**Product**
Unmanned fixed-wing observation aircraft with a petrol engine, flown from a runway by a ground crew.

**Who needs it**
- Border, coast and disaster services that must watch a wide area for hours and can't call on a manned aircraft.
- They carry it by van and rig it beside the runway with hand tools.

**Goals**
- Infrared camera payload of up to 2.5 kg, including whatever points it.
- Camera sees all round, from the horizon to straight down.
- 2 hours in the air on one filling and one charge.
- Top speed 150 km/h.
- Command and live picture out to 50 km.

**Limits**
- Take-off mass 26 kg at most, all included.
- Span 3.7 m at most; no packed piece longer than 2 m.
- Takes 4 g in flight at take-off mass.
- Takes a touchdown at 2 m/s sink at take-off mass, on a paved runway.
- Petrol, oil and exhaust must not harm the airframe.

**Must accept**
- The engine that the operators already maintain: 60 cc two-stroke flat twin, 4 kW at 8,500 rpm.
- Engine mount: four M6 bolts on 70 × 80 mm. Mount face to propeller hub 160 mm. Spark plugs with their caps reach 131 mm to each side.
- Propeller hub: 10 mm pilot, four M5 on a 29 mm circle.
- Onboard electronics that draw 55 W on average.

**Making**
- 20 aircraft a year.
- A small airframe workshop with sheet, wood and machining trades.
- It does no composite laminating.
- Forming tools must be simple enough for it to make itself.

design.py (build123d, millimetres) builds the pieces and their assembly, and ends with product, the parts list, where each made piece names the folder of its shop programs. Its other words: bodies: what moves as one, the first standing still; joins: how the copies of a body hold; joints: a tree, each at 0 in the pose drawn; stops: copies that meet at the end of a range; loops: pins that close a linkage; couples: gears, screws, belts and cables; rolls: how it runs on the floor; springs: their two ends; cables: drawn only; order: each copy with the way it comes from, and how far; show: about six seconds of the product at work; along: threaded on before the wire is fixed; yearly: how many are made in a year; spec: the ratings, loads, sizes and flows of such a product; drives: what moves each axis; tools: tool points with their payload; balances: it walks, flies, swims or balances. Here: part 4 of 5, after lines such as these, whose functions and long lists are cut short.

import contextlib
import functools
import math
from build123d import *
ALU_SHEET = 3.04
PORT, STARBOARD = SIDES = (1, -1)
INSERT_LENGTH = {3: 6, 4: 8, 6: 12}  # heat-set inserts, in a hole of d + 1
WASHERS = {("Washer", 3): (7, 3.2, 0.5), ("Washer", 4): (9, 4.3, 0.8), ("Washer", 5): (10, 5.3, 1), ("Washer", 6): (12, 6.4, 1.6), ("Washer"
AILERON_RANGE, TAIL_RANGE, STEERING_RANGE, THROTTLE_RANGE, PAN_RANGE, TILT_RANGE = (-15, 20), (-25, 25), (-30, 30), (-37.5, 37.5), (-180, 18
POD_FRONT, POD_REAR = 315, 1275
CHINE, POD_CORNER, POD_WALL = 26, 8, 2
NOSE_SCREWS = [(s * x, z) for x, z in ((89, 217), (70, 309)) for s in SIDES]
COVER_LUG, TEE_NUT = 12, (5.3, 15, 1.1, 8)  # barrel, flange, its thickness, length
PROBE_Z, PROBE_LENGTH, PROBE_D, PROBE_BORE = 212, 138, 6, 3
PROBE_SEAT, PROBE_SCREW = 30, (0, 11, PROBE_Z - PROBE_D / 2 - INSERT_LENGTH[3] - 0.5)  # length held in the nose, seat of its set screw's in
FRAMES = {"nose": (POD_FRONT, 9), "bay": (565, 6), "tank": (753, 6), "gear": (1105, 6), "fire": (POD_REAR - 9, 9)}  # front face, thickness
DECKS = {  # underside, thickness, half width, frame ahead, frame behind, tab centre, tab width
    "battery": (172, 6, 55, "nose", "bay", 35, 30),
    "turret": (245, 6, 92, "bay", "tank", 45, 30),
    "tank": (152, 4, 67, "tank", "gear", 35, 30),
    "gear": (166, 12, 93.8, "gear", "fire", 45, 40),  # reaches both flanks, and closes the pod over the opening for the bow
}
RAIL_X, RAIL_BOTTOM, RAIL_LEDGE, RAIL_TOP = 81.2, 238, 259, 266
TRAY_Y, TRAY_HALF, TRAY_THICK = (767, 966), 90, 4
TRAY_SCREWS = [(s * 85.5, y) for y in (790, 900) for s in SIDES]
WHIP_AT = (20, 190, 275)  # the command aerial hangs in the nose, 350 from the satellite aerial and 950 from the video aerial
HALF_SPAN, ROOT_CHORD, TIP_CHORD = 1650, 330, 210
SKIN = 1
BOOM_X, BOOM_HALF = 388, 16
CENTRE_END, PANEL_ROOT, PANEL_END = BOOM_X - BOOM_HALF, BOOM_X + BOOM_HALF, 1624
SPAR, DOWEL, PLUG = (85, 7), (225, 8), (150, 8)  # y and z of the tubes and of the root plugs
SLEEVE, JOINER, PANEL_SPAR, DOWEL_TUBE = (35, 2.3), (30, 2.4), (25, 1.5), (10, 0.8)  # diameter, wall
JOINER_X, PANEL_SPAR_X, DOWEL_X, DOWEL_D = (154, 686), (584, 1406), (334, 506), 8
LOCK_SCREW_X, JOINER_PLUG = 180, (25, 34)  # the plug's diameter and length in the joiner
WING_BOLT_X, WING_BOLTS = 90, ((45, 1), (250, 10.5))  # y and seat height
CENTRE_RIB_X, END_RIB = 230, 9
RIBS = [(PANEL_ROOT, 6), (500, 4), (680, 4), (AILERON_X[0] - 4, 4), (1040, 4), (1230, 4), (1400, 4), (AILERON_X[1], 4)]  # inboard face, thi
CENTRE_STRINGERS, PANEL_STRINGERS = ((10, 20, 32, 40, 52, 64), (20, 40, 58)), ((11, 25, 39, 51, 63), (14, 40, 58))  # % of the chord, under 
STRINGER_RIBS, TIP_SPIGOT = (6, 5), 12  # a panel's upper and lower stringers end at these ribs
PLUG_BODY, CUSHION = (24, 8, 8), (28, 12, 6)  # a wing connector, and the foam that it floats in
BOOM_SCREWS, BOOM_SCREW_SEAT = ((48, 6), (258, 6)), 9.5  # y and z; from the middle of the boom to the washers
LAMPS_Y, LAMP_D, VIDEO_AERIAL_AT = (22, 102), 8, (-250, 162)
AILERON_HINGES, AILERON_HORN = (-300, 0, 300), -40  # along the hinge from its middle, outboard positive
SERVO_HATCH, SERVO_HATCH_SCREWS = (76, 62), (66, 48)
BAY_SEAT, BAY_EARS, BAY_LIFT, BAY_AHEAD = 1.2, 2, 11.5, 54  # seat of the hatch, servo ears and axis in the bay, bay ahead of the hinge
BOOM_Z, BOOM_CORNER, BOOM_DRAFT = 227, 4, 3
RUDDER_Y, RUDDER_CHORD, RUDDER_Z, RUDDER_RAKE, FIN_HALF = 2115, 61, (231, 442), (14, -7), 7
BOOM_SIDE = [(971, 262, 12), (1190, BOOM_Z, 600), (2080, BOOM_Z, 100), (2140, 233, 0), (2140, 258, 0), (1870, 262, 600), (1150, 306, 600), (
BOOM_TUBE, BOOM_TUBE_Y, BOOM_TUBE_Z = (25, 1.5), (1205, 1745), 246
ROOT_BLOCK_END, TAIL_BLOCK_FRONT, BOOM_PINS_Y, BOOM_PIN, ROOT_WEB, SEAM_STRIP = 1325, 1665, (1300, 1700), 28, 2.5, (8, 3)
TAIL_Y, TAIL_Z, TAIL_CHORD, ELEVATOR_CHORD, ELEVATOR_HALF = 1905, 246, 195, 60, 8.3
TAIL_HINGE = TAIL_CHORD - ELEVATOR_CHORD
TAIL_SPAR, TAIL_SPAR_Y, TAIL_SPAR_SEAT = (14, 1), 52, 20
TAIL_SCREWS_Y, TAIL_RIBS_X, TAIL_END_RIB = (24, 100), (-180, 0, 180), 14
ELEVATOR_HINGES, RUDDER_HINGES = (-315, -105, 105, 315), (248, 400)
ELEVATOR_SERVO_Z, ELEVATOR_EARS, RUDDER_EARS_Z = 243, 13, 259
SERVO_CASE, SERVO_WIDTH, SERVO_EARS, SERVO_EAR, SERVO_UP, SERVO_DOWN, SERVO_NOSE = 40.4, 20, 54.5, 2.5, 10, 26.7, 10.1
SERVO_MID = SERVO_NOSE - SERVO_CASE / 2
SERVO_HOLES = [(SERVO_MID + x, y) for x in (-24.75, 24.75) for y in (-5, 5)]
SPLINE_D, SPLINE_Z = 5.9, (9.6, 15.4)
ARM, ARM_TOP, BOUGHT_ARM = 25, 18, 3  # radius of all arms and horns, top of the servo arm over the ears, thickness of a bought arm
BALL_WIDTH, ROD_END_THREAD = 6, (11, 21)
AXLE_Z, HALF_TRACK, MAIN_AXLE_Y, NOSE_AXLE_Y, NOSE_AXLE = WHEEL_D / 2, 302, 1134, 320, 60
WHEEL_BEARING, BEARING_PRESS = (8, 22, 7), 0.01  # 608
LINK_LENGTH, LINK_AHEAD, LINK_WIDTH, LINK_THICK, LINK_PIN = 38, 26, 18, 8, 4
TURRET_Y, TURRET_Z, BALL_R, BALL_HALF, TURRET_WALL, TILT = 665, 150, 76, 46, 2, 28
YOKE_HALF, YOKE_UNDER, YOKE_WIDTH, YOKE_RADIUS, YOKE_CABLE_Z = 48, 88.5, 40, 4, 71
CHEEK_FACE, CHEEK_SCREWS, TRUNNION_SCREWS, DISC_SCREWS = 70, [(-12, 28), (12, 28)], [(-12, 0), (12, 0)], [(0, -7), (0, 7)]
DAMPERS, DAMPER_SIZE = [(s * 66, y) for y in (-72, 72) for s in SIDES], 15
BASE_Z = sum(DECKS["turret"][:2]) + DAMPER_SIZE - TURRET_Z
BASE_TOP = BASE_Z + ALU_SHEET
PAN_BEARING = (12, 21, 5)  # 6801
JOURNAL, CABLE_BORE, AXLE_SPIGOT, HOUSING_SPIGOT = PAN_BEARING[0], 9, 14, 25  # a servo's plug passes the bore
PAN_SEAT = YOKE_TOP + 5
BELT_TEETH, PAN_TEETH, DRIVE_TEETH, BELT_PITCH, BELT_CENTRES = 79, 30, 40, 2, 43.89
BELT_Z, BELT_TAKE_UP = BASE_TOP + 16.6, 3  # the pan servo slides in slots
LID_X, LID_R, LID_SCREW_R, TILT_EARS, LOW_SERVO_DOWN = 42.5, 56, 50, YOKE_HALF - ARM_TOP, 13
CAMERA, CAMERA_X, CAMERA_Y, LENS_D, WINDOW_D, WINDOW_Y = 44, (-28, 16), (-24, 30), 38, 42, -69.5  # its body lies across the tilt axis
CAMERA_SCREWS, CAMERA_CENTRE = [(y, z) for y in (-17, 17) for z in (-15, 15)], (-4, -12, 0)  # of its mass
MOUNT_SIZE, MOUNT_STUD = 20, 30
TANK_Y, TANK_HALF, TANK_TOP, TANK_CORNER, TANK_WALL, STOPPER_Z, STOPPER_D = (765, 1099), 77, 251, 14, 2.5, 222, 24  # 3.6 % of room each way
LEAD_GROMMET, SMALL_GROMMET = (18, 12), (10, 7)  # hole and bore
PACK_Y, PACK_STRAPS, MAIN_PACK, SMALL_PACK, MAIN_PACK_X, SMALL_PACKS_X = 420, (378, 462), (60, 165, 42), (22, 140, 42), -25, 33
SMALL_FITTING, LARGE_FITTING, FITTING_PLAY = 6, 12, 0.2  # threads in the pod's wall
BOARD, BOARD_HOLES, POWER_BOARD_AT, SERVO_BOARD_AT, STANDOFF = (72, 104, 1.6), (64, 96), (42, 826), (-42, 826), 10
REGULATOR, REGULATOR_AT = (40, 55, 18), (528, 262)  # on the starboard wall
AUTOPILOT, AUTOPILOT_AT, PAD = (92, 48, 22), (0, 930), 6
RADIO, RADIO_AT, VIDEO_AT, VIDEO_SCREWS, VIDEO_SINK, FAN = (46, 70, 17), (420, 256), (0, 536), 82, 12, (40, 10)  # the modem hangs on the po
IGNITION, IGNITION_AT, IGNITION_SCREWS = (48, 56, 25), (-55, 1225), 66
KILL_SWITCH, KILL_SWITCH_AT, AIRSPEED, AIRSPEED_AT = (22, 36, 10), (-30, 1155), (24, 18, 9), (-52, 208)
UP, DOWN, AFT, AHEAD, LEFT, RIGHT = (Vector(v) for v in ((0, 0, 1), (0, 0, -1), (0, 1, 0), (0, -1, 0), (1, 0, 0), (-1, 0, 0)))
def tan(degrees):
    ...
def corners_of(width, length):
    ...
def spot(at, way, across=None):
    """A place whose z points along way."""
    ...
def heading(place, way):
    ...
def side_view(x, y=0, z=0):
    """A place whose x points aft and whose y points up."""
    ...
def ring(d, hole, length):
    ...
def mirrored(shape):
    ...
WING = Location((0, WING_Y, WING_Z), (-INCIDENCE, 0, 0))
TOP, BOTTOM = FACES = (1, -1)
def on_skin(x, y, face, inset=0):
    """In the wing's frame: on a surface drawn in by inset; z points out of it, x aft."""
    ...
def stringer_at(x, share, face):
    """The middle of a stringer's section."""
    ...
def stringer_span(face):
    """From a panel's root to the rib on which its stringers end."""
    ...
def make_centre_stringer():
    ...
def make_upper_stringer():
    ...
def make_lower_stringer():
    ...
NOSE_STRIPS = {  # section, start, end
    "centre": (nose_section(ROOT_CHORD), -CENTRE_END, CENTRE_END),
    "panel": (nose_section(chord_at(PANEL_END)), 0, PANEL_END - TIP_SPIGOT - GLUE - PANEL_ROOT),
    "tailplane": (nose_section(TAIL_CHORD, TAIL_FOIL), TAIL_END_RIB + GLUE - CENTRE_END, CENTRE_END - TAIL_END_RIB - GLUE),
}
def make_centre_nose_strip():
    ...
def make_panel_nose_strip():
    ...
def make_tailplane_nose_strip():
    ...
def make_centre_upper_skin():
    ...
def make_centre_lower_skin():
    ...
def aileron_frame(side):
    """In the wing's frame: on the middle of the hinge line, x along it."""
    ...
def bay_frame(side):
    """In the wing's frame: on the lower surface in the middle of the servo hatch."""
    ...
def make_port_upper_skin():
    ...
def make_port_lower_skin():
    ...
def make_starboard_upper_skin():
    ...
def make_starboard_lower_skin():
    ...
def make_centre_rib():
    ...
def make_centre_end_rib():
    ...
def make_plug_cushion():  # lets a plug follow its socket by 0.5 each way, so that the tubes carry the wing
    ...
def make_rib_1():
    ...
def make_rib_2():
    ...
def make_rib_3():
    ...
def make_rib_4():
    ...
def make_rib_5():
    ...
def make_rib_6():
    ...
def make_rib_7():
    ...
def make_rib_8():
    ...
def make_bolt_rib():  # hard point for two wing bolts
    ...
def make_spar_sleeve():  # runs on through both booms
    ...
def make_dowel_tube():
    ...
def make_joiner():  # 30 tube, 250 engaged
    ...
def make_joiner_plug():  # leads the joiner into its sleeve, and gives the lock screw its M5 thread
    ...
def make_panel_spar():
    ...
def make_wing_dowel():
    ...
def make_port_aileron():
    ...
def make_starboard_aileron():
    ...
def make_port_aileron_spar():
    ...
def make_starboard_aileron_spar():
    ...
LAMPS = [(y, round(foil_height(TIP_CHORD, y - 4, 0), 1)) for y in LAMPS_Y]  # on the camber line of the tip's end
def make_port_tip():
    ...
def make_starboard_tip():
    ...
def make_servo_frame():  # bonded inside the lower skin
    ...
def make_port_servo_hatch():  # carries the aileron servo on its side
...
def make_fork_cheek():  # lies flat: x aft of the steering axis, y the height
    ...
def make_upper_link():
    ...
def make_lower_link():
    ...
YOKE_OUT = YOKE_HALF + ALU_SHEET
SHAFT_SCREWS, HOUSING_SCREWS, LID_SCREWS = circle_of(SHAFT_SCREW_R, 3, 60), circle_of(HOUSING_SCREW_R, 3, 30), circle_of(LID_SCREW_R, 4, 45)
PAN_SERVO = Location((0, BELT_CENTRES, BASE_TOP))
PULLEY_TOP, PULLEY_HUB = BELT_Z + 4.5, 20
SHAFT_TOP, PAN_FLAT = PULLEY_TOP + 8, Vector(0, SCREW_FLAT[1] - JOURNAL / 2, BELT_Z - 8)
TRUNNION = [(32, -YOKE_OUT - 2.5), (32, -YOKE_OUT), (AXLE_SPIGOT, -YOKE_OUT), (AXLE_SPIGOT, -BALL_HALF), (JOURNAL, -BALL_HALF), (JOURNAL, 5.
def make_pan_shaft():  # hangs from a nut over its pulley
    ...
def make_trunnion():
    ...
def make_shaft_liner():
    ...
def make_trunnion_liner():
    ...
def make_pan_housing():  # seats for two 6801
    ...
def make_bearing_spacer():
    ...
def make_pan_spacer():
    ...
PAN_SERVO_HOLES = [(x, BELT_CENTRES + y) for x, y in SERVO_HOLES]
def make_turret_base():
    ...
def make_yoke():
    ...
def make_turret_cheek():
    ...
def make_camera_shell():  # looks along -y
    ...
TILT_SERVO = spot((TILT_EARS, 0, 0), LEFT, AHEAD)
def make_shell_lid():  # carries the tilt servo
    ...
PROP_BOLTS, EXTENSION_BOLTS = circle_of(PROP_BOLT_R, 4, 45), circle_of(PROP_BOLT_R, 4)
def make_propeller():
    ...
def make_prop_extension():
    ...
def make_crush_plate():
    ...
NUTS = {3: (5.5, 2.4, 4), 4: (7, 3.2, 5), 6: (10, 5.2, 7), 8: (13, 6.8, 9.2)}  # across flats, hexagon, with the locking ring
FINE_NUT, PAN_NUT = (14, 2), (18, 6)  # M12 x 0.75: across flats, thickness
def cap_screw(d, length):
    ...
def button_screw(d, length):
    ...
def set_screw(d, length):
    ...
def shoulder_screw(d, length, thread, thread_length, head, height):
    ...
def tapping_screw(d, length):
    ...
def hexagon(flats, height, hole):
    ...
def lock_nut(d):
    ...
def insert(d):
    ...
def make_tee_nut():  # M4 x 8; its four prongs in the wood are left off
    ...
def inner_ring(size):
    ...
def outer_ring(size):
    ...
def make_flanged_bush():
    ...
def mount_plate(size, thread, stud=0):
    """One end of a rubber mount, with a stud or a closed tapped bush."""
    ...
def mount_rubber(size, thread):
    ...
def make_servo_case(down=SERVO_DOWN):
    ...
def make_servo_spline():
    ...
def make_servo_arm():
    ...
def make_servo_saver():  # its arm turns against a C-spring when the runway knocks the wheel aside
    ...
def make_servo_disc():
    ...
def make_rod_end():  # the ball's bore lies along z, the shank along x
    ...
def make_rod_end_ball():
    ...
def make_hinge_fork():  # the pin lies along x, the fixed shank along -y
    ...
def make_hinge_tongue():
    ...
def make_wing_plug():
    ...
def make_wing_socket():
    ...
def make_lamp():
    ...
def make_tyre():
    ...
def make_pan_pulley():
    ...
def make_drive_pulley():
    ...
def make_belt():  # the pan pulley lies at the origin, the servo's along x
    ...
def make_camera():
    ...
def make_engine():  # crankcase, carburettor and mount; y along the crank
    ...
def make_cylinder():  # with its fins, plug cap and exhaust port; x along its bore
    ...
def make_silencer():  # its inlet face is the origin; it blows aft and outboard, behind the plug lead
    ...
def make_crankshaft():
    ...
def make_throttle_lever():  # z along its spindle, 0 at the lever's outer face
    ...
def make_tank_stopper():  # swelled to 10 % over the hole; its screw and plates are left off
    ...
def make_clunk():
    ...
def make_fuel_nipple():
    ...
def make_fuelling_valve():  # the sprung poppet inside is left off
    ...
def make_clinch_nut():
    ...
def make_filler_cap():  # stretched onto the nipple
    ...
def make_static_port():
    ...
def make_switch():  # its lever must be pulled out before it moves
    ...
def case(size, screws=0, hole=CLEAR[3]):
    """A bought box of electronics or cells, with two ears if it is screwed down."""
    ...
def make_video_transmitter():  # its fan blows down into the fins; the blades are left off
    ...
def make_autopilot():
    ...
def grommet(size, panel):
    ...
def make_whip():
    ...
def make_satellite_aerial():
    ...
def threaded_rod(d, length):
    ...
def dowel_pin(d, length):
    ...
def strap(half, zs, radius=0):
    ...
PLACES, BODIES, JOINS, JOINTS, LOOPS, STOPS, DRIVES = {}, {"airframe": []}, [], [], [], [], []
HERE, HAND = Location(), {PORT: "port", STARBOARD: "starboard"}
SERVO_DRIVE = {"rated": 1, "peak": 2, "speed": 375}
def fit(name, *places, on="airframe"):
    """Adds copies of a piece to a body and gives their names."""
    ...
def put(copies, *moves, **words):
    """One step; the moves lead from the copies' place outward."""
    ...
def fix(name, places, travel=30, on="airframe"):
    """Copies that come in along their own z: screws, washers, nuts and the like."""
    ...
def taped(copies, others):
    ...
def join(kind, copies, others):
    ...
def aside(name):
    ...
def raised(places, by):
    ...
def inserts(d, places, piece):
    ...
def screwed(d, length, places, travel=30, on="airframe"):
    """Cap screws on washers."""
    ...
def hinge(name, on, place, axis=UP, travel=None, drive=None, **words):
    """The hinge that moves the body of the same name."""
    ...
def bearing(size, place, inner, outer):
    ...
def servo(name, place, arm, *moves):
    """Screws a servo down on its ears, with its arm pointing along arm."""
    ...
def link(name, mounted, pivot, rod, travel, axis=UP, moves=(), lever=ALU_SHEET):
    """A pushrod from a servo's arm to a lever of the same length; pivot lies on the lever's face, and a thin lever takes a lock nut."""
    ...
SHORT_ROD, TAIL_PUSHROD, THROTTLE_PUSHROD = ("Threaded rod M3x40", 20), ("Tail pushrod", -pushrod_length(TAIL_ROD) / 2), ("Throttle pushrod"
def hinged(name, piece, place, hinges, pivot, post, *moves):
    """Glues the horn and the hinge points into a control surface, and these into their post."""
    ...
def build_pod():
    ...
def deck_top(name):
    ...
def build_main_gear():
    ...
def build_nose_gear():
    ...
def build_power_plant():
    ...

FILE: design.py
def build_nose():
    """It is screwed on from inside the pod, through the hatch."""
    seats = [spot((x, POD_FRONT, z), AFT) for x, z in NOSE_SCREWS]
    with aside("nose") as group:
        shell = put(fit("Nose", HERE))
        inserts(4, seats, shell)
        inserts(3, [spot(PROBE_SCREW, DOWN)], shell)
        join("glue", put(fit("Whip aerial", Pos(*WHIP_AT)), AFT * 140), shell)
        put(fit("Probe", spot((0, 0, PROBE_Z), AFT)), AHEAD * 50)
        fix("Set screw M3x6", [spot(PROBE_SCREW, DOWN) * Pos(0, 0, -0.5)])
    put(group, AHEAD * 220)
    for seat in raised(seats, FRAMES["nose"][1]):
        for name, lift in (("Washer M4", 0), ("Screw M4x16", WASHERS["Washer", 4][2])):
            put(fit(name, seat * Pos(0, 0, lift)), AFT * 25, UP * 25, RIGHT * (seat.position.X / 4), UP * 130)


TURRET = Pos(0, TURRET_Y, TURRET_Z)
BALL = TURRET * Rot(TILT, 0, 0)

def build_turret():
    with aside("shell lid") as lid:
        put(fit("Shell lid", BALL, on="tilt"))
        tilter = put(fit("Tilt servo", BALL * TILT_SERVO, on="tilt") + fit("Servo disc", TURRET * TILT_SERVO, on="pan"), RIGHT * 40)
        fix("Tapping screw 2.9x9.5", [BALL * TILT_SERVO * Location((x, y, 0), (180, 0, 0)) for x, y in SERVO_HOLES], 40, "tilt")
    with aside("camera ball") as camera:
        shell = put(fit("Camera shell", BALL, on="tilt"))
        join("glue", put(bearing("6801", BALL * spot((-BALL_HALF, 0, 0), LEFT), "pan", "tilt"), RIGHT * 20)[1:], shell)
        join("glue", fix("Window", [BALL * spot((0, WINDOW_Y, 0), AHEAD)], on="tilt"), shell)
        put(fit("Camera", BALL, on="tilt"), heading(BALL, AFT) * 19, LEFT * 90)
        fix("Screw M3x8", [BALL * spot((CAMERA_X[0] - 4, y, z), RIGHT) for y, z in CAMERA_SCREWS], 40, "tilt")
        put(lid, LEFT * 60)
        fix("Tapping screw 2.9x9.5", [BALL * spot((LID_X + TURRET_WALL, y, z), LEFT) for y, z in LID_SCREWS], on="tilt")
    with aside("yoke") as yoke:
        put(fit("Yoke", TURRET, on="pan"))
        put(fit("Yoke grommet", TURRET * spot((-YOKE_HALF, 0, YOKE_CABLE_Z), RIGHT), on="pan"), RIGHT * 20)
        shaft = fix("Pan shaft", [TURRET], on="pan")
        join("glue", fix("Shaft liner", [TURRET], 70, "pan"), shaft)
        fix("Screw M3x6", [TURRET * spot((x, y, YOKE_UNDER), DOWN) for x, y in SHAFT_SCREWS], on="pan")
        put(camera, DOWN * 120)
        fix("Screw M3x6", [TURRET * spot((YOKE_OUT, y, z), LEFT) for y, z in DISC_SCREWS], on="pan")
        trunnion = put(fit("Trunnion", TURRET * side_view(0), on="pan"), RIGHT * 20)
        join("glue", put(fit("Trunnion liner", TURRET * side_view(0), on="pan"), RIGHT * 20), trunnion)
        fix("Screw M3x6", [TURRET * spot((TRUNNION[0][1], y, z), RIGHT) for y, z in TRUNNION_SCREWS], on="pan")
        for side in SIDES:
            put(fit("Turret cheek", TURRET * Rot(0, 0, 90 - 90 * side), on="pan"), LEFT * 30 * side)
            fix("Screw M3x6", [TURRET * spot((side * (YOKE_OUT + 3), y, z), LEFT * side) for y, z in CHEEK_SCREWS], on="pan")
    with aside("turret") as turret:
        housing = put(fit("Pan housing", TURRET))
        for z, way in ((PAN_SEAT, DOWN), (BASE_TOP - PAN_BEARING[2], UP)):
            if way == UP:
                fix("Bearing spacer", [TURRET * Pos(0, 0, PAN_SEAT + PAN_BEARING[2])], on="pan")
            join("press", put(bearing("6801", TURRET * Pos(0, 0, z), "pan", "airframe"), way * 20)[1:], housing)
        fix("Turret base", [TURRET * Pos(0, 0, BASE_Z)])
        fix("Screw M3x8", [TURRET * Pos(x, y, BASE_TOP) for x, y in HOUSING_SCREWS])
        spline = fit("Servo spline", TURRET * PAN_SERVO, on="pan servo")
        panner = put(fit("Pan servo", TURRET * PAN_SERVO) + spline, UP * 40)
        fix("Screw M3x12", [TURRET * Pos(x, y, BASE_TOP + SERVO_EAR) for x, y in PAN_SERVO_HOLES])
        fix("Lock nut M3", [TURRET * spot((x, y, BASE_Z), DOWN) for x, y in PAN_SERVO_HOLES])
        put(yoke, DOWN * 60)
        fix("Pan spacer", [TURRET * Pos(0, 0, BASE_TOP)], on="pan")
        driven = fix("Pan pulley", [TURRET * Pos(0, 0, BELT_Z)], on="pan")
        fix("Set screw M4x4", [TURRET * spot(PAN_FLAT + AHEAD * 4, AHEAD)], 12, "pan")
        fix("Pan nut", [TURRET * Pos(0, 0, PULLEY_TOP)], on="pan")  # clamps pulley, spacers and inner rings against the shaft's shoulder
        driver = join("press", fix("Servo pulley", [TURRET * Pos(0, BELT_CENTRES, BELT_Z)], on="pan servo"), spline)  # splined
        fix("Screw M3x6", [TURRET * PAN_SERVO * Pos(0, 0, SPLINE_Z[1] + 2)], on="pan servo")
        belt = put(fit("Belt", TURRET * Location((0, 0, BELT_Z), (0, 0, 90))), in_place="wound")  # laid over both pulleys and drawn taut by the servo's slots
    put(turret, UP * 260)
    fix("Screw M4x6", [TURRET * Pos(x, y, BASE_TOP) for x, y in DAMPERS], 70)
    gain = DRIVE_TEETH / PAN_TEETH
    hinge("pan", "airframe", TURRET, UP, PAN_RANGE, {"by": panner, "rated": SERVO_DRIVE["rated"] / gain, "peak": SERVO_DRIVE["peak"] / gain, "speed": 60})
    hinge("pan servo", "airframe", TURRET * PAN_SERVO)
    hinge("tilt", "pan", TURRET, LEFT, [a - TILT for a in TILT_RANGE], {"by": tilter, **SERVO_DRIVE, "speed": 60})
    return {"follows": "pan servo", "drive": "pan", "between": driver + driven, "belt": belt[0]}


TRAY_TOP = RAIL_LEDGE + TRAY_THICK
PACK_Z = (DECKS["battery"][0], deck_top("battery") + MAIN_PACK[2])
BACKUP_X, IGNITION_X = (SMALL_PACKS_X + s * SMALL_PACK[0] / 2 for s in (-1, 1))


def build_avionics():
    with aside("avionics tray") as group:
        tray = put(fit("Avionics tray", Pos(0, 0, RAIL_LEDGE)))
        fix("Standoff", [Pos(x, y, TRAY_TOP) for x, y in BOARD_POSTS])
        fix("Screw M3x8", [spot((x, y, RAIL_LEDGE), DOWN) for x, y in BOARD_POSTS])
        for name, at in (("Power board", POWER_BOARD_AT), ("Servo board", SERVO_BOARD_AT)):
            fix(name, [Pos(*at, TRAY_TOP + STANDOFF)])
        fix("Screw M3x6", [Pos(x, y, TRAY_TOP + STANDOFF + BOARD[2]) for x, y in BOARD_POSTS])
        pad = taped(fix("Autopilot pad", [Pos(*AUTOPILOT_AT, TRAY_TOP)]), tray)
        taped(fix("Autopilot", [Pos(*AUTOPILOT_AT, TRAY_TOP + PAD)]), pad)
    put(group, UP * 90)
    fix("Screw M3x10", [Pos(x, y, TRAY_TOP) for x, y in TRAY_SCREWS], 70)
    for name, xs, middle in (("Main pack", [MAIN_PACK_X], MAIN_PACK_X), ("Small pack", [BACKUP_X, IGNITION_X], SMALL_PACKS_X)):
        packs = [fix(name, [Pos(x, PACK_Y, deck_top("battery"))], 160)[0] for x in xs]
        join("tie", put(fit(f"{name} strap", *[Pos(middle, y, 0) for y in PACK_STRAPS]), in_place="tied"), packs)  # closed by hook and loop


def outboard(side, x, at):
    """In the wing: z outboard, y up."""
    return WING * spot((side * x, *at), LEFT * side, AFT * side)


def rib_at(side, x, thick):
    return WING * side_view(x if side == PORT else -x - thick)


def plug_at(x, way):
    return WING * spot((x, *PLUG), way, AFT)


WING_UP, WING_AFT = heading(WING, UP), heading(WING, AFT)
VIDEO_AERIAL = WING * on_skin(*VIDEO_AERIAL_AT, BOTTOM, SKIN + 0.1) * Rot(180, 0, 0)


def floating_plug(x, way, rib):
    """A plug in its cushion, in a rib's window."""
    cushion = join("glue", fix("Plug cushion", [plug_at(x, way) * Pos(0, 0, -CUSHION[2])]), rib)
    join("glue", fix("Wing plug", [plug_at(x, way)]), cushion)


def stringers(name, face, shares, start, end, ribs):
    """Lays stringers into the notches of the ribs."""
    copies = []
    for share in shares:
        first, last = (WING * stringer_at(x, share, face) for x in (start, end))
        run, out = last.position - first.position, heading(first, UP)
        copies += put(fit(name, spot(first.position, run, run.cross(out))), out * 20)
    return join("glue", copies, ribs)


def build_centre_wing():
    with aside("centre frame") as frame:
        tubes = put(fit("Spar sleeve", outboard(PORT, 1 - PANEL_ROOT, SPAR)))
        ribs = []
        for side in SIDES:
            ribs += put(fit("Bolt rib", WING * Pos(side * WING_BOLT_X, 0, 0)), LEFT * 340 * side)
            ribs += put(fit("Centre rib", rib_at(side, CENTRE_RIB_X, 4)), LEFT * 200 * side)
            ribs += put(fit("Centre end rib", rib_at(side, CENTRE_END - END_RIB, END_RIB)), LEFT * 60 * side)
            join("press", fix("Tee nut", [WING * spot((side * (CENTRE_END - END_RIB), *at), RIGHT * side) for at in BOOM_SCREWS]), ribs[-1:])
            floating_plug(side * CENTRE_END, LEFT * side, ribs[-1:])
        join("glue", ribs, tubes + put(fit("Dowel tube", outboard(PORT, 1 - PANEL_ROOT, DOWEL)), LEFT * 2 * PANEL_ROOT))
        over, under = (stringers("Centre stringer", face, row, 0.5 - CENTRE_END, CENTRE_END, ribs) for face, row in zip(FACES, CENTRE_STRINGERS))
        nose = join("glue", put(fit("Centre nose strip", WING), WING_AFT * -20), ribs)
    with aside("centre wing") as group:
        lower = join("glue", put(fit("Centre lower skin", WING)), under)
        join("glue", fix("Video aerial", [VIDEO_AERIAL], 110), lower)
        put(frame, WING_UP * 60)
        upper = join("glue", put(fit("Centre upper skin", WING), WING_UP * 60), over)
        join("glue", lower + upper, ribs + nose)
        join("glue", lower + put(fit("Wing fairing", HERE), UP * 80), upper)
    put(group, UP * 90)
    screwed(6, 30, [WING * Pos(s * WING_BOLT_X, y, z) for s in SIDES for y, z in WING_BOLTS], 90)


def behind_seam(first, second):
    """Where a seam strip starts, inside the straight between two corners of the boom's side view."""
    (y0, z0, _), (y1, z1, _) = first, second
    run, y = Vector(0, y1 - y0, z1 - z0).normalized(), ROOT_BLOCK_END + 1
    inset = SKIN + 0.1 + SEAM_STRIP[0] / 2 * tan(BOOM_DRAFT) + SEAM_STRIP[1] / 2
    return spot(Vector(0, y, z0 + (y - y0) * run.Z / run.Y) + LEFT.cross(run) * inset, run * math.copysign(1, run.Y), LEFT)


def build_boom(side):
    hand, boom, out = HAND[side], Pos(side * BOOM_X, 0, 0), LEFT * side
    with aside(f"{hand} boom") as group:
        root = put(fit("Boom root", boom))
        pipe = join("glue", fix("Boom tube", [boom * spot((0, BOOM_TUBE_Y[0], BOOM_TUBE_Z), AFT, LEFT)], 140), root)
        tail = join("glue", put(fit(f"{hand.title()} tail block", boom), AFT * 100), pipe)
        join("press", fix("Boom pin", [boom * spot((-BOOM_PIN / 2, y, BOOM_TUBE_Z), LEFT) for y in BOOM_PINS_Y], 40), pipe)
        fin_rib = join("glue", put(fit("Fin rib", boom), AHEAD * 20), tail)
        outer = put(fit(f"{hand.title()} outer shell", boom), out * 30)
        strips = put(fit("Seam strip", *[boom * behind_seam(*edge) for edge in (BOOM_SIDE[1:3], BOOM_SIDE[5:7])]), out * -30)
        inner = put(fit(f"{hand.title()} inner shell", boom), out * -30)
        join("glue", outer + inner, root + tail + fin_rib + strips)
        join("glue", outer, inner)
        for s in SIDES:
            join("glue", put(fit("Wing socket", plug_at(side * BOOM_X + s * BOOM_HALF, RIGHT * s)), LEFT * 20 * s), root)
        mounted = servo(f"{hand} rudder", boom * spot((0, RUDDER_SERVO_Y, RUDDER_EARS_Z), UP, AHEAD), -out, UP * 50)
        pivot = boom * spot((0, RUDDER_Y, RUDDER_EARS_Z + ARM_TOP), UP, -out)
        hinged(f"{hand} rudder", "Rudder", boom * spot((0, RUDDER_Y, 0), RIGHT, UP), RUDDER_HINGES, pivot, tail, AFT * 30)
        link(f"{hand} rudder", mounted, pivot, TAIL_PUSHROD, TAIL_RANGE)
        if side == PORT:
            mounted = servo("elevator", boom * spot((-ELEVATOR_EARS, ELEVATOR_SERVO_Y, ELEVATOR_SERVO_Z), RIGHT, AHEAD), UP, RIGHT * 40)
    put(group, out * 60)
    seats = [WING * spot((side * (BOOM_X + BOOM_SCREW_SEAT), *at), out) for at in BOOM_SCREWS]
    fix("Large washer M4", seats)
    fix("Screw M4x35", raised(seats, WASHERS["Large washer", 4][2]), 50)
    return mounted


def build_tail():
    mounted = build_boom(PORT)
    pivot, hinge_line = spot((ELEVATOR_HORN_X, TAIL_Y + TAIL_HINGE, TAIL_Z), RIGHT, UP), TAIL * Pos(0, TAIL_HINGE, 0)
    with aside("tailplane") as group:
        spar = put(fit("Tailplane spar", TAIL * side_view(-CENTRE_END - TAIL_SPAR_SEAT, TAIL_SPAR_Y)))
        ribs = []
        for x in TAIL_RIBS_X:
            ribs += put(fit("Tailplane rib", TAIL * side_view(x - 2)), LEFT * (CENTRE_END + 40 - x))
        for side in SIDES:
            end = TAIL * spot((side * CENTRE_END, 0, 0), LEFT * side, AFT)
            ribs += fix("Tailplane end rib", [end], 50)
            inserts(4, [end * Pos(y, 0, 0) for y in TAIL_SCREWS_Y], ribs[-1:])
        post = join("glue", put(fit("Elevator spar", hinge_line), AFT * 30), ribs)
        join("glue", spar, ribs)
        nose = join("glue", put(fit("Tailplane nose strip", TAIL), AHEAD * 20), ribs)
        skins = join("glue", fix("Tailplane skin", [TAIL, TAIL * Rot(0, 180, 0)]), ribs + post + nose)
        join("glue", skins[:1], skins[1:])
        hinged("elevator", "Elevator", hinge_line, ELEVATOR_HINGES, pivot, post, AFT * 30)
    put(group, RIGHT * 60)
    build_boom(STARBOARD)
    fix("Screw M4x35", [TAIL * spot((s * (PANEL_ROOT - 4.5), y, 0), LEFT * s) for s in SIDES for y in TAIL_SCREWS_Y], 50)
    link("elevator", mounted, pivot, TAIL_PUSHROD, TAIL_RANGE, DOWN)


def build_panel(side):
    hand, out = HAND[side], LEFT * side
    line, bay = WING * aileron_frame(side), WING * bay_frame(side)
    with aside(f"{hand} frame") as frame:
        joiner = put(fit("Joiner", outboard(side, JOINER_X[0], SPAR)))
        join("glue", put(fit("Joiner plug", outboard(side, JOINER_X[0], SPAR)), out * -50), joiner)
        ribs = []
        for number, (x, thick) in enumerate(RIBS[:-1], 1):
            if x > JOINER_X[1] > RIBS[number - 2][0]:
                spar = join("glue", fix("Panel spar", [outboard(side, PANEL_SPAR_X[0], SPAR)], 120), joiner)
            ribs += join("glue", put(fit(f"Rib {number}", rib_at(side, x, thick)), out * (PANEL_SPAR_X[1] - x + 20)), joiner if x < JOINER_X[1] else spar)
        join("glue", put(fit("Wing dowel", outboard(side, DOWEL_X[0], DOWEL)), out * -190), ribs[:2])
        floating_plug(side * PANEL_ROOT, -out, ribs[:1])
        over, under = (stringers(name, face, row, *[side * x for x in stringer_span(face)], ribs[:last]) for name, face, row, last in zip(("Upper stringer", "Lower stringer"), FACES, PANEL_STRINGERS, STRINGER_RIBS))
        nose = put(fit("Panel nose strip", WING * Pos(PANEL_ROOT if side == PORT else -PANEL_ROOT - NOSE_STRIPS["panel"][2], 0, 0)), WING_AFT * -20)
    with aside(f"{hand} servo hatch") as hatch:
        put(fit(f"{hand.title()} servo hatch", bay))
        mounted = servo(f"{hand} aileron", bay * spot((side * BAY_EARS, SERVO_MID, BAY_LIFT), out, AHEAD), heading(line, DOWN), heading(bay, UP) * 40)
    with aside(f"{hand} panel") as group:
        lower = join("glue", put(fit(f"{hand.title()} lower skin", WING)), under)
        join("glue", fix("Servo frame", [bay], 60), lower)
        put(frame, WING_UP * 60)
        ribs += put(fit(f"Rib {len(RIBS)}", rib_at(side, *RIBS[-1])), WING_UP * 60)
        post = join("glue", put(fit(f"{hand.title()} aileron spar", line), WING_UP * 60), ribs[3:])
        upper = join("glue", put(fit(f"{hand.title()} upper skin", WING), WING_UP * 60), lower + over)
        tip = put(fit(f"{hand.title()} tip", WING), out * 30)
        join("glue", lower + upper, join("glue", ribs, nose) + nose + post + tip)
        join("glue", fix("Tip lamp", [outboard(side, HALF_SPAN, at) for at in LAMPS]), tip)
        pivot = line * spot((side * AILERON_HORN, 0, 0), out, DOWN)
        hinged(f"{hand} aileron", f"{hand.title()} aileron", line, AILERON_HINGES, pivot, post, heading(line, AFT) * 14, WING_AFT * 80)
        put(hatch, heading(bay, DOWN) * 40)
        fix("Tapping screw 2.9x9.5", [bay * spot((x, y, BAY_SEAT - 1.6), DOWN) for x, y in corners_of(*SERVO_HATCH_SCREWS)])
        link(f"{hand} aileron", mounted, pivot, SHORT_ROD, AILERON_RANGE, UP * side)
    put(group, out * 280)
    fix("Button screw M5x12", [WING * Pos(side * LOCK_SCREW_X, SPAR[0], SPAR[1] + SLEEVE[0] / 2)])


build_pod()
build_main_gear()
STRUT_SPRING = build_nose_gear()
build_power_plant()
PAN_BELT = build_turret()
build_avionics()
build_nose()
build_centre_wing()
build_tail()
build_panel(PORT)
build_panel(STARBOARD)
fix("Hatch", [HERE], 40)
fix("Button screw M4x8", raised(HATCH_SCREWS, POD_WALL))


def placed(name, shape):
    return [place * shape for place in PLACES[name]]


if __name__ == "__main__":
    assembly = Compound(children=[
        *placed("Pod shell", make_pod_shell()),  # Pod shell
        *placed("Nose frame", make_nose_frame()),  # Nose frame
        *placed("Bay frame", make_bay_frame()),  # Bay frame
        *placed("Tank frame", make_tank_frame()),  # Tank frame
        *placed("Gear frame", make_gear_frame()),  # Gear frame
        *placed("Firewall", make_firewall()),  # Firewall
        *placed("Battery tray", make_battery_tray()),  # Battery tray
        *placed("Turret deck", make_turret_deck()),  # Turret deck
        *placed("Tank floor", make_tank_floor()),  # Tank floor
        *placed("Gear plate", make_gear_plate()),  # Gear plate
        *placed("Video transmitter", make_video_transmitter()),  # Video transmitter
        *placed("Screw M3x12", cap_screw(3, 12)),  # Screw M3x12
        *placed("Lock nut M3", lock_nut(3)),  # Lock nut M3
        *placed("Damper stud", mount_plate(DAMPER_SIZE, 4, 10)),  # Damper stud
        *placed("Damper rubber", mount_rubber(DAMPER_SIZE, 4)),  # Damper rubber
        *placed("Damper cap", mount_plate(DAMPER_SIZE, 4)),  # Damper cap
        *placed("Washer M4", ring(*WASHERS["Washer", 4])),  # Washer M4
        *placed("Nut M4", hexagon(*NUTS[4][:2], 4)),  # Nut M4
        *placed("Tee nut", make_tee_nut()),  # Tee nut
        *placed("Thrust wedge", make_thrust_wedge()),  # Thrust wedge
        *placed("Large grommet", grommet(LEAD_GROMMET, FRAMES["fire"][1])),  # Large grommet
        *placed("Small grommet", grommet(SMALL_GROMMET, FRAMES["fire"][1])),  # Small grommet
        *placed("Aerial shelf", make_aerial_shelf()),  # Aerial shelf
        *placed("Upper longeron", make_upper_longeron()),  # Upper longeron
        *placed("Lower longeron", make_lower_longeron()),  # Lower longeron
        *placed("Port wing rail", make_port_wing_rail()),  # Port wing rail
        *placed("Insert M3", insert(3)),  # Insert M3
        *placed("Insert M6", insert(6)),  # Insert M6
        *placed("Starboard wing rail", make_starboard_wing_rail()),  # Starboard wing rail
        *placed("Hatch lug", make_hatch_lug()),  # Hatch lug
        *placed("Insert M4", insert(4)),  # Insert M4
        *placed("Static port", make_static_port()),  # Static port
        *placed("Panel nut", hexagon(10, 3, 6)),  # Panel nut
        *placed("Switch", make_switch()),  # Switch
        *placed("Large panel nut", hexagon(*FINE_NUT, LARGE_FITTING)),  # Large panel nut
        *placed("Fuel nipple", make_fuel_nipple()),  # Fuel nipple
        *placed("Fuelling valve", make_fuelling_valve()),  # Fuelling valve
        *placed("Filler cap", make_filler_cap()),  # Filler cap
        *placed("Tank pad", make_tank_pad()),  # Tank pad
        *placed("Airspeed sensor", case(AIRSPEED)),  # Airspeed sensor
        *placed("Ignition cut-out", case(KILL_SWITCH)),  # Ignition cut-out
        *placed("Servo regulator", case(REGULATOR)),  # Servo regulator
        *placed("Whip aerial", make_whip()),  # Whip aerial
        *placed("Satellite aerial", make_satellite_aerial()),  # Satellite aerial
        *placed("Bow pad", make_bow_pad()),  # Bow pad
        *placed("Main bow", make_main_bow()),  # Main bow
        *placed("Screw M6x40", cap_screw(6, 40)),  # Screw M6x40
        *placed("Large washer M6", ring(*WASHERS["Large washer", 6])),  # Large washer M6
        *placed("Lock nut M6", lock_nut(6)),  # Lock nut M6
        *placed("Gear cover", make_gear_cover()),  # Gear cover
        *placed("Screw M4x10", cap_screw(4, 10)),  # Screw M4x10
        *placed("Main axle", make_main_axle()),  # Main axle
        *placed("Washer M8", ring(*WASHERS["Washer", 8])),  # Washer M8
        *placed("Lock nut M8", lock_nut(8)),  # Lock nut M8
        *placed("Wheel hub", make_wheel_hub()),  # Wheel hub
        *placed("Tyre", make_tyre()),  # Tyre
        *placed("Inner ring 608", inner_ring(WHEEL_BEARING)),  # Inner ring 608
        *placed("Outer ring 608", outer_ring(WHEEL_BEARING)),  # Outer ring 608
        *placed("Wheel spacer", make_wheel_spacer()),  # Wheel spacer
        *placed("Washer M6", ring(*WASHERS["Washer", 6])),  # Washer M6
        *placed("Fork crown", make_fork_crown()),  # Fork crown
        *placed("Strut piston", make_strut_piston()),  # Strut piston
        *placed("Strut bumper", make_strut_bumper()),  # Strut bumper
        *placed("Fork cheek", make_fork_cheek()),  # Fork cheek
        *placed("Fork spacer", make_fork_spacer()),  # Fork spacer
        *placed("Nose axle", shoulder_screw(8, NOSE_AXLE, 6, 11, 13, 5.5)),  # Nose axle
        *placed("Strut tube", make_strut_tube()),  # Strut tube
        *placed("Strut collar", make_strut_collar()),  # Strut collar
        *placed("Strut spring", make_strut_spring()),  # Strut spring
        *placed("Strut liner", make_strut_liner()),  # Strut liner
        *placed("Screw M5x120", cap_screw(5, 120)),  # Screw M5x120
        *placed("Upper link", make_upper_link()),  # Upper link
        *placed("Link pin", dowel_pin(LINK_PIN, LINK_WIDTH)),  # Link pin
        *placed("Lower link", make_lower_link()),  # Lower link
        *placed("Leg block", make_leg_block()),  # Leg block
        *placed("Flanged bush", make_flanged_bush()),  # Flanged bush
        *placed("Washer M5", ring(*WASHERS["Washer", 5])),  # Washer M5
        *placed("Screw M5x20", cap_screw(5, 20)),  # Screw M5x20
        *placed("Steering arm", make_steering_arm()),  # Steering arm
        *placed("Set screw M4x8", set_screw(4, 8)),  # Set screw M4x8
        *placed("Servo bracket", make_servo_bracket()),  # Servo bracket
        *placed("Steering servo", make_servo_case()),  # Steering servo
        *placed("Servo saver", make_servo_saver()),  # Servo saver
        *placed("Servo", make_servo_case()),  # Servo
        *placed("Servo arm", make_servo_arm()),  # Servo arm
        *placed("Tapping screw 2.9x9.5", tapping_screw(2.9, 9.5)),  # Tapping screw 2.9x9.5
        *placed("Screw M4x16", cap_screw(4, 16)),  # Screw M4x16
        *placed("Threaded rod M3x40", threaded_rod(3, 40)),  # Threaded rod M3x40
        *placed("Nut M3", hexagon(*NUTS[3][:2], 3)),  # Nut M3
        *placed("Rod end", make_rod_end()),  # Rod end
        *placed("Rod end ball", make_rod_end_ball()),  # Rod end ball
        *placed("Washer M3", ring(*WASHERS["Washer", 3])),  # Washer M3
        *placed("Screw M3x14", cap_screw(3, 14)),  # Screw M3x14
        *placed("Tank", make_tank()),  # Tank
        *placed("Fuel clunk", make_clunk()),  # Fuel clunk
        *placed("Tank stopper", make_tank_stopper()),  # Tank stopper
        *placed("Tank strap", strap(TANK_HALF, (DECKS["tank"][0], TANK_TOP), TANK_CORNER)),  # Tank strap
        *placed("Ignition unit", case(IGNITION, IGNITION_SCREWS, 3.8)),  # Ignition unit
        *placed("Tapping screw 3.5x13", tapping_screw(3.5, 13)),  # Tapping screw 3.5x13
        *placed("Mount stud", mount_plate(MOUNT_SIZE, 6, MOUNT_STUD)),  # Mount stud
        *placed("Mount rubber", mount_rubber(MOUNT_SIZE, 6)),  # Mount rubber
        *placed("Mount cap", mount_plate(MOUNT_SIZE, 6)),  # Mount cap
        *placed("Engine", make_engine()),  # Engine
        *placed("Crankshaft", make_crankshaft()),  # Crankshaft
        *placed("Cylinder", make_cylinder()),  # Cylinder
        *placed("Silencer", make_silencer()),  # Silencer
        *placed("Starboard silencer", mirrored(make_silencer())),  # Starboard silencer
        *placed("Throttle lever", make_throttle_lever()),  # Throttle lever
        *placed("Screw M6x14", cap_screw(6, 14)),  # Screw M6x14
        *placed("Throttle pushrod", make_throttle_pushrod()),  # Throttle pushrod
        *placed("Cowl", make_cowl()),  # Cowl
        *placed("Scoop", make_scoop()),  # Scoop
        *placed("Clinch nut", make_clinch_nut()),  # Clinch nut
        *placed("Button screw M3x8", button_screw(3, 8)),  # Button screw M3x8
        *placed("Screw M4x20", cap_screw(4, 20)),  # Screw M4x20
        *placed("Propeller extension", make_prop_extension()),  # Propeller extension
        *placed("Screw M5x30", cap_screw(5, 30)),  # Screw M5x30
        *placed("Propeller", make_propeller()),  # Propeller
        *placed("Crush plate", make_crush_plate()),  # Crush plate
        *placed("Screw M5x40", cap_screw(5, 40)),  # Screw M5x40
        *placed("Shell lid", make_shell_lid()),  # Shell lid
        *placed("Tilt servo", make_servo_case(LOW_SERVO_DOWN)),  # Tilt servo
        *placed("Servo disc", make_servo_disc()),  # Servo disc
        *placed("Camera shell", make_camera_shell()),  # Camera shell
        *placed("Inner ring 6801", inner_ring(PAN_BEARING)),  # Inner ring 6801
        *placed("Outer ring 6801", outer_ring(PAN_BEARING)),  # Outer ring 6801
        *placed("Window", ring(WINDOW_D, 0, 2)),  # Window
        *placed("Camera", make_camera()),  # Camera
        *placed("Screw M3x8", cap_screw(3, 8)),  # Screw M3x8
        *placed("Yoke", make_yoke()),  # Yoke
        *placed("Yoke grommet", grommet(SMALL_GROMMET, ALU_SHEET)),  # Yoke grommet
        *placed("Pan shaft", make_pan_shaft()),  # Pan shaft
        *placed("Shaft liner", make_shaft_liner()),  # Shaft liner
        *placed("Screw M3x6", cap_screw(3, 6)),  # Screw M3x6
        *placed("Trunnion", make_trunnion()),  # Trunnion
        *placed("Trunnion liner", make_trunnion_liner()),  # Trunnion liner
        *placed("Turret cheek", make_turret_cheek()),  # Turret cheek
        *placed("Pan housing", make_pan_housing()),  # Pan housing
        *placed("Bearing spacer", make_bearing_spacer()),  # Bearing spacer
        *placed("Turret base", make_turret_base()),  # Turret base
        *placed("Servo spline", make_servo_spline()),  # Servo spline
        *placed("Pan servo", make_servo_case()),  # Pan servo
        *placed("Pan spacer", make_pan_spacer()),  # Pan spacer
        *placed("Pan pulley", make_pan_pulley()),  # Pan pulley
        *placed("Set screw M4x4", set_screw(4, 4)),  # Set screw M4x4
        *placed("Pan nut", hexagon(*PAN_NUT, JOURNAL)),  # Pan nut
        *placed("Servo pulley", make_drive_pulley()),  # Servo pulley
        *placed("Belt", make_belt()),  # Belt
        *placed("Screw M4x6", cap_screw(4, 6)),  # Screw M4x6
        *placed("Avionics tray", make_avionics_tray()),  # Avionics tray
        *placed("Radio modem", case(RADIO)),  # Radio modem
        *placed("Screw M3x10", cap_screw(3, 10)),  # Screw M3x10
        *placed("Standoff", hexagon(5.5, STANDOFF, 3)),  # Standoff
        *placed("Power board", make_power_board()),  # Power board
        *placed("Servo board", make_servo_board()),  # Servo board
        *placed("Autopilot pad", make_autopilot_pad()),  # Autopilot pad
        *placed("Autopilot", make_autopilot()),  # Autopilot
        *placed("Main pack", case(MAIN_PACK)),  # Main pack
        *placed("Main pack strap", strap(MAIN_PACK[0] / 2, PACK_Z)),  # Main pack strap
        *placed("Small pack", case(SMALL_PACK)),  # Small pack
        *placed("Small pack strap", strap(SMALL_PACK[0], PACK_Z)),  # Small pack strap
        *placed("Nose", make_nose()),  # Nose
        *placed("Probe", make_probe()),  # Probe
        *placed("Set screw M3x6", set_screw(3, 6)),  # Set screw M3x6
        *placed("Spar sleeve", make_spar_sleeve()),  # Spar sleeve
        *placed("Bolt rib", make_bolt_rib()),  # Bolt rib
        *placed("Centre rib", make_centre_rib()),  # Centre rib
        *placed("Centre end rib", make_centre_end_rib()),  # Centre end rib
        *placed("Wing plug", make_wing_plug()),  # Wing plug
        *placed("Plug cushion", make_plug_cushion()),  # Plug cushion
        *placed("Dowel tube", make_dowel_tube()),  # Dowel tube

        *placed("Centre stringer", make_centre_stringer()),  # Centre stringer
        *placed("Centre nose strip", make_centre_nose_strip()),  # Centre nose strip
        *placed("Centre lower skin", make_centre_lower_skin()),  # Centre lower skin
        *placed("Video aerial", make_whip()),  # Video aerial
        *placed("Centre upper skin", make_centre_upper_skin()),  # Centre upper skin
        *placed("Wing fairing", make_wing_fairing()),  # Wing fairing
        *placed("Screw M6x30", cap_screw(6, 30)),  # Screw M6x30
        *placed("Boom root", make_boom_root()),  # Boom root
        *placed("Boom tube", make_boom_tube()),  # Boom tube
        *placed("Boom pin", dowel_pin(6, BOOM_PIN)),  # Boom pin
        *placed("Port tail block", make_port_tail_block()),  # Port tail block
        *placed("Fin rib", make_fin_rib()),  # Fin rib
        *placed("Port outer shell", make_port_outer_shell()),  # Port outer shell
        *placed("Seam strip", make_seam_strip()),  # Seam strip
        *placed("Port inner shell", make_port_inner_shell()),  # Port inner shell
        *placed("Wing socket", make_wing_socket()),  # Wing socket
        *placed("Rudder", make_rudder()),  # Rudder
        *placed("Control horn", make_control_horn()),  # Control horn
        *placed("Hinge tongue", make_hinge_tongue()),  # Hinge tongue
        *placed("Hinge fork", make_hinge_fork()),  # Hinge fork
        *placed("Tail pushrod", make_tail_pushrod()),  # Tail pushrod
        *placed("Large washer M4", ring(*WASHERS["Large washer", 4])),  # Large washer M4
        *placed("Tailplane spar", make_tailplane_spar()),  # Tailplane spar
        *placed("Tailplane rib", make_tailplane_rib()),  # Tailplane rib
        *placed("Tailplane end rib", make_tailplane_end_rib()),  # Tailplane end rib
        *placed("Elevator spar", make_elevator_spar()),  # Elevator spar
        *placed("Tailplane nose strip", make_tailplane_nose_strip()),  # Tailplane nose strip
        *placed("Tailplane skin", make_tailplane_skin()),  # Tailplane skin
        *placed("Elevator", make_elevator()),  # Elevator
        *placed("Starboard tail block", make_starboard_tail_block()),  # Starboard tail block
        *placed("Starboard outer shell", make_starboard_outer_shell()),  # Starboard outer shell
        *placed("Starboard inner shell", make_starboard_inner_shell()),  # Starboard inner shell
        *placed("Screw M4x35", cap_screw(4, 35)),  # Screw M4x35
        *placed("Joiner", make_joiner()),  # Joiner
        *placed("Joiner plug", make_joiner_plug()),  # Joiner plug
        *placed("Rib 1", make_rib_1()),  # Rib 1
        *placed("Rib 2", make_rib_2()),  # Rib 2
        *placed("Rib 3", make_rib_3()),  # Rib 3
        *placed("Panel spar", make_panel_spar()),  # Panel spar
        *placed("Rib 4", make_rib_4()),  # Rib 4
        *placed("Rib 5", make_rib_5()),  # Rib 5
        *placed("Rib 6", make_rib_6()),  # Rib 6
        *placed("Rib 7", make_rib_7()),  # Rib 7
        *placed("Wing dowel", make_wing_dowel()),  # Wing dowel
        *placed("Upper stringer", make_upper_stringer()),  # Upper stringer
        *placed("Lower stringer", make_lower_stringer()),  # Lower stringer
        *placed("Panel nose strip", make_panel_nose_strip()),  # Panel nose strip
        *placed("Port servo hatch", make_port_servo_hatch()),  # Port servo hatch
        *placed("Port lower skin", make_port_lower_skin()),  # Port lower skin
        *placed("Servo frame", make_servo_frame()),  # Servo frame
        *placed("Rib 8", make_rib_8()),  # Rib 8
        *placed("Port aileron spar", make_port_aileron_spar()),  # Port aileron spar
        *placed("Port upper skin", make_port_upper_skin()),  # Port upper skin
        *placed("Port tip", make_port_tip()),  # Port tip
        *placed("Tip lamp", make_lamp()),  # Tip lamp
        *placed("Port aileron", make_port_aileron()),  # Port aileron
        *placed("Button screw M5x12", button_screw(5, 12)),  # Button screw M5x12
        *placed("Starboard servo hatch", make_starboard_servo_hatch()),  # Starboard servo hatch
        *placed("Starboard lower skin", make_starboard_lower_skin()),  # Starboard lower skin
        *placed("Starboard aileron spar", make_starboard_aileron_spar()),  # Starboard aileron spar
        *placed("Starboard upper skin", make_starboard_upper_skin()),  # Starboard upper skin
        *placed("Starboard tip", make_starboard_tip()),  # Starboard tip
        *placed("Starboard aileron", make_starboard_aileron()),  # Starboard aileron
        *placed("Hatch", make_hatch()),  # Hatch
        *placed("Button screw M4x8", button_screw(4, 8)),  # Button screw M4x8
    ])

# ---------------------------------------------------------------- product

GREY, BLACK, ALU = "#85817a paint", "black plastic", "aluminium 6061-T6"
MADE = [  # material, finish, pieces
    ("ABS", GREY, ["Pod shell", "Hatch", "Centre upper skin", "Centre lower skin", "Port upper skin", "Port lower skin", "Starboard upper skin", "Starboard lower skin", "Tailplane skin", "Port outer shell", "Port inner shell", "Starboard outer shell", "Starboard inner shell"]),  # the paint is fuel-proof, and lines the pod too
    ("PA12", GREY, ["Nose", "Cowl", "Wing fairing", "Gear cover", "Port tip", "Starboard tip", "Port servo hatch", "Starboard servo hatch", "Port tail block", "Starboard tail block", "Turret cheek", "Camera shell"]),
    ("PA12", "white plastic", ["Hatch lug", "Port wing rail", "Starboard wing rail", "Servo bracket", "Servo frame", "Bolt rib", "Boom root", "Tailplane end rib", "Shell lid", "Thrust wedge"]),
    ("plywood", "varnished plywood", ["Nose frame", "Bay frame", "Tank frame", "Gear frame", "Firewall", "Battery tray", "Turret deck", "Tank floor", "Gear plate", "Aerial shelf", "Avionics tray"]),
    ("plywood", "plywood", ["Centre rib", "Centre end rib", "Tailplane rib", "Fin rib"] + [f"Rib {k + 1}" for k in range(len(RIBS))]),
    ("spruce", "spruce", ["Upper longeron", "Lower longeron", "Centre stringer", "Upper stringer", "Lower stringer", "Centre nose strip", "Panel nose strip", "Tailplane nose strip", "Seam strip"]),
    ("spruce", GREY, ["Port aileron spar", "Starboard aileron spar", "Elevator spar", "Port aileron", "Starboard aileron", "Elevator", "Rudder"]),
    ("beech", "beech", ["Propeller"]),
    (ALU, "aluminium", ["Spar sleeve", "Dowel tube", "Joiner plug", "Bow pad", "Boom tube", "Tailplane spar", "Control horn", "Wheel spacer", "Fork spacer", "Pan spacer", "Bearing spacer", "Pan housing", "Trunnion", "Turret base", "Crush plate", "Steering arm", "Strut collar"]),
    ("aluminium 7075-T6", "anodised aluminium", ["Joiner", "Panel spar", "Strut tube", "Fork crown", "Fork cheek", "Upper link", "Lower link", "Propeller extension"]),
    (ALU, GREY, ["Main bow"]),  # from T4 plate, aged to T6 once it is bent
    (ALU, "black anodised aluminium", ["Leg block", "Wheel hub"]),
    ("aluminium 5052-H32", "aluminium", ["Yoke"]),
    ("aluminium 5052-H32", GREY, ["Scoop"]),
    ("alloy steel 42CrMo4", "blackened steel", ["Main axle", "Pan shaft"]),  # from bar that is sold tempered to 900 MPa
    ("alloy steel 42CrMo4", "chrome", ["Strut piston"]),  # hard chromed
    ("stainless steel 304", "stainless steel", ["Probe", "Wing dowel", "Tail pushrod", "Throttle pushrod"]),
    ("spring steel", "spring steel", ["Strut spring"]),
    ("HDPE", "white plastic", ["Tank"]),
    ("acetal (POM)", BLACK, ["Strut liner"]),
    ("rubber NBR", "black rubber", ["Strut bumper"]),
    ("foam", "black foam", ["Autopilot pad", "Tank pad", "Plug cushion"]),
    ("FR4", "green", ["Power board", "Servo board"]),
]
STANDARDS = {"Screw": "ISO4762", "Button screw": "ISO7380", "Set screw": "ISO4026", "Tapping screw": "TAPPING", "Washer": "ISO7089", "Nut": "ISO4032", "Lock nut": "ISO10511", "Threaded rod": "ROD", "Inner ring": "BEARING", "Outer ring": "BEARING"}
PITCHES = {3: 0.5, 4: 0.7, 5: 0.8, 6: 1}


def thread(d, start, way, length, male=False, pitch=None):
    return {"male": male, "d": d, "pitch": pitch or PITCHES[d], "from": list(start), "to": list(Vector(start) + way * length)}


def unit(name, material, finish, grams, threads=(), **words):
    return {"bought": name, "material": material, "finish": finish, "grams": grams, **({"threads": list(threads)} if threads else {}), **words}


def rubber_mount(name, size, d, stud, shore, grams, rubber="rubber"):
    title = f"anti-vibration mount {size} x {size}, M{d} x {stud} stud and M{d} bush, {shore} Shore A"
    return {
        f"{name} stud": unit(title, "zinc steel", "zinc steel", grams[0], [thread(d, (0, 0, 0), DOWN, stud, True)]),
        f"{name} rubber": unit(title, f"{rubber}, {shore} shore a", "black rubber", grams[1], flexible=True),
        f"{name} cap": unit(title, "zinc steel", "zinc steel", grams[2], [thread(d, (0, 0, 0), UP, d)]),
    }


SERVO, WIDE_SERVO = (f"digital servo 40 x 20, metal gears, {angle} degrees, 2 N m, 7.4 V 2.6 A, plug-in lead" for angle in (180, 270))
SAVED_SERVO, LOW_SERVO = f"{SERVO}, with a sprung servo saver that gives at 2 N m", f"low-profile {SERVO}"
MOTOR = "petrol motor, two-stroke flat twin 60 cc, 4 kW at 8500 rpm, with carburettor and silencers"
ROD_END, HINGE_POINT = "steel ball link, M3 female shank, bore 3", "pinned hinge point 3/16 inch, nylon, steel pin"
BOUGHT = {
    **{name: {"bought": f"{STANDARDS[name.rpartition(' ')[0]]} {name.rpartition(' ')[2]}"} for name in PLACES if name.rpartition(" ")[0] in STANDARDS},
    **{f"Insert M{d}": {"bought": f"INSERT M{d}x{length}"} for d, length in INSERT_LENGTH.items()},
    **rubber_mount("Mount", MOUNT_SIZE, 6, MOUNT_STUD, 70, (11, 6.6, 5.8), "rubber CR"),  # hard, to keep the engine clear of its scoops; chloroprene bears its heat and oil
    **rubber_mount("Damper", DAMPER_SIZE, 4, 10, 40, (2.9, 2.4, 2.3)),
    "Panel nut": {"bought": "ISO4035 M6x0.75"},
    "Large panel nut": unit("thin panel nut M12x0.75, hexagon 14, 2 thick, brass", "brass", "brass", 0.95, [thread(LARGE_FITTING, (0, 0, 0), UP, FINE_NUT[1], pitch=0.75)]),
    "Clinch nut": {"bought": "CLINCH M3"},
    "Pan nut": {"bought": "ISO4035 M12x0.75"},
    "Boom pin": {"bought": f"ISO2338 6x{BOOM_PIN}"},
    "Link pin": {"bought": f"ISO2338 {LINK_PIN}x{LINK_WIDTH}"},
    "Large washer M4": unit("large or penny washer ISO7093 M4, 12 x 1, zinc steel", "zinc steel", "zinc steel", 0.77),
    "Large washer M6": unit("large or penny washer ISO7093 M6, 18 x 1.6, zinc steel", "zinc steel", "zinc steel", 2.79),
    "Tee nut": unit("tee nut M4 x 8, four prongs, steel", "zinc steel", "zinc steel", 2.1, [thread(4, (0, 0, TEE_NUT[2]), DOWN, TEE_NUT[3])]),
    "Standoff": unit("brass spacer pillar M3 x 10, tapped through", "brass", "brass", 1.76, [thread(3, (0, 0, 0), UP, STANDOFF)]),
    "Nose axle": unit("shoulder screw 8 x 60, M6, ISO 7379, 12.9", "alloy steel", "blackened steel", 31, [thread(6, (0, 0, 0), DOWN, 11, True)]),
    "Flanged bush": unit("flanged plain bush 20 x 23 x 16.5, flange 30, plastic", "acetal (POM)", "grey plastic", 3),
    "Tyre": unit("foam-filled rubber tyre 90 x 48 for a 40 mm rim", "rubber", "black rubber", 150),
    "Rod end": unit(ROD_END, "zinc steel", "zinc steel", 4.5, [thread(3, (ROD_END_THREAD[1], 0, 0), RIGHT, ROD_END_THREAD[1] - ROD_END_THREAD[0])]),
    "Rod end ball": unit(ROD_END, "bearing steel", "chrome", 1.5),
    "Hinge fork": unit(HINGE_POINT, "PA6", "white plastic", 0.4),
    "Hinge tongue": unit(HINGE_POINT, "PA6", "white plastic", 0.5),
    "Servo": unit(SERVO, "PA6-GF30", BLACK, 56),
    "Servo arm": unit(SERVO, "aluminium", "aluminium", 4, [thread(3, (ARM, 0, ARM_TOP), DOWN, 3)]),
    "Steering servo": unit(SAVED_SERVO, "PA6-GF30", BLACK, 56),
    "Servo saver": unit(SAVED_SERVO, "aluminium", "aluminium", 11, [thread(3, (ARM, 0, ARM_TOP), DOWN, 3)]),
    "Tilt servo": unit(LOW_SERVO, "PA6-GF30", BLACK, 50),
    "Servo disc": unit(LOW_SERVO, "aluminium", "aluminium", 4, [thread(3, (x, y, ARM_TOP), DOWN, 3) for x, y in DISC_SCREWS]),
    "Pan servo": unit(WIDE_SERVO, "PA6-GF30", BLACK, 58),
    "Servo spline": unit(WIDE_SERVO, "steel", "steel", 1, [thread(3, (0, 0, SPLINE_Z[1]), DOWN, 4.8)]),
    "Pan pulley": unit("GT2 pulley with hub and M4 set screw hole, 30 teeth, bore 12", "aluminium", "aluminium", 7.9, [thread(4, (0, -PULLEY_HUB / 2, -8), AFT, 4)]),
    "Servo pulley": unit("timing pulley GT2, 40 teeth, 6 mm belt, for a 25-tooth servo spline", "aluminium", "aluminium", 11),
    "Belt": unit(f"timing belt round-tooth {BELT_PITCH} mm, 6 wide, endless, {BELT_PITCH * BELT_TEETH} long, {BELT_TEETH} teeth", "rubber", "black rubber", 1.2, flexible=True),
    "Camera": unit("infrared camera core 1920 x 1080 with lens, gyro and electronic image stabiliser, 12 V 6 W", "aluminium", "black anodised aluminium", 260, [thread(3, (CAMERA_X[0], y, z), LEFT, 6) for y, z in CAMERA_SCREWS]),
    "Window": unit("germanium window 42 x 2, hard coated", "glass", "black glass", 15),
    "Engine": unit(MOTOR, "aluminium", "dark grey paint", 860),
    "Cylinder": unit(MOTOR, "aluminium", "dark grey paint", 320),
    "Crankshaft": unit(MOTOR, "steel", "steel", 380, [thread(5, (x, y, 0), DOWN, 11) for x, y in EXTENSION_BOLTS]),
    "Silencer": unit(MOTOR, "aluminium", "black paint", 150),
    "Starboard silencer": unit(MOTOR, "aluminium", "black paint", 150),
    "Throttle lever": unit(MOTOR, "brass", "brass", 8, [thread(3, (ARM, 0, 0), DOWN, 3)]),
    "Ignition unit": unit("twin electronic ignition, 4 to 14 V, 1 A", "aluminium", "aluminium", 190),
    "Ignition cut-out": unit("opto-isolated ignition cut-out with engine speed output, 4 to 14 V, 5 A", "ABS", BLACK, 14),
    "Switch": unit("sealed toggle switch with pull-to-unlock lever, on-off, 28 V 25 A, bush M12 x 0.75", "PA6-GF30", BLACK, 28, [thread(LARGE_FITTING, (0, 0, -POD_WALL), UP, 11, True, 0.75)]),
    "Fuel nipple": unit("bulkhead nipple M6 x 0.75 for 3 mm hose", "brass", "brass", 4, [thread(6, (0, 0, 0), DOWN, 8, True, 0.75)]),
    "Fuelling valve": unit("self-sealing petrol fuelling valve M12 x 0.75 for 3 mm hose, opened by the filling probe", "brass", "brass", 16, [thread(LARGE_FITTING, (0, 0, 0), DOWN, 8, True, 0.75)]),
    "Filler cap": unit("push-on cap for a 4 mm nipple", "rubber NBR", "black rubber", 0.4),
    "Static port": unit("flush static port M6 x 0.75 for 3 mm hose", "aluminium", "aluminium", 1.2, [thread(6, (0, 0, 0), DOWN, 8, True, 0.75)]),
    "Tank stopper": unit("expanding petrol tank stopper for a 24 hole, with its screw and three tubes", "rubber NBR", "black rubber", 14),
    "Fuel clunk": unit("weighted fuel pick-up with felt filter", "brass", "brass", 20),
    "Tank strap": unit("hook-and-loop strap 20 x 560", "webbing", "black fabric", 10, flexible=True),
    "Main pack strap": unit("hook-and-loop strap 20 x 260", "webbing", "black fabric", 5, flexible=True),
    "Small pack strap": unit("hook-and-loop strap 20 x 220", "webbing", "black fabric", 4, flexible=True),
    "Main pack": unit("lithium polymer pack 4S 14.8 V 10 Ah with protection and thermistor", "PVC", "blue plastic", 900),
    "Small pack": unit("LiFePO4 pack 2S 6.6 V 4 Ah with protection and thermistor", "PVC", "blue plastic", 250),
    "Autopilot": unit("autopilot with gyros, accelerometers and barometer, 14 pulse outputs, speed and voltage inputs, 5 V 3 W", "aluminium", "black anodised aluminium", 75),
    "Servo regulator": unit("switching servo regulator, 9 to 25 V in, 7.4 V 25 A out, short-circuit proof", "aluminium", "black anodised aluminium", 65),
    "Radio modem": unit("command and telemetry radio modem 900 MHz, 5 V 5 W", "aluminium", "aluminium", 80),
    "Video transmitter": unit("digital video transmitter 2.4 GHz with heat sink and 40 mm fan, 12 V 12 W", "aluminium", "aluminium", 150),
    "Airspeed sensor": unit("differential pressure airspeed sensor, 5 V", "ABS", BLACK, 8),
    "Satellite aerial": unit("satellite navigation receiver with aerial and compass, 5 V", "ABS", BLACK, 35),
    "Whip aerial": unit("helical dipole aerial 900 MHz, 95 mm, with bulkhead socket", "ABS", BLACK, 12),
    "Video aerial": unit("sleeve dipole aerial 2.4 GHz, 95 mm, with bulkhead socket", "ABS", BLACK, 12),
    "Yoke grommet": unit("open grommet for a 10 mm hole in 3 mm sheet, bore 7", "rubber", "black rubber", 0.5),
    "Small grommet": unit("open grommet for a 10 mm hole in a 9 mm panel, bore 7", "rubber NBR", "black rubber", 0.9),
    "Large grommet": unit("open grommet for an 18 mm hole in a 9 mm panel, bore 12", "rubber NBR", "black rubber", 2.5),
    "Shaft liner": unit("plastic insulating sleeve 9 x 8.6, cut to length", "PA6", "white plastic", 0.35),
    "Trunnion liner": unit("plastic insulating sleeve 9 x 8.6, cut to length", "PA6", "white plastic", 0.1),
    "Wing plug": unit("keyed twelve-pole blind-mate connector with guide pins, 3 A a pole, plug", "PA6", "green plastic", 2.5),
    "Wing socket": unit("keyed twelve-pole blind-mate connector with guide pins, 3 A a pole, socket", "PA6", "green plastic", 2.5),
    "Tip lamp": unit("LED position lamp with smoked lens for an 8 mm hole, 6 to 9 V, 0.15 W", "PC", BLACK, 1.2),
}
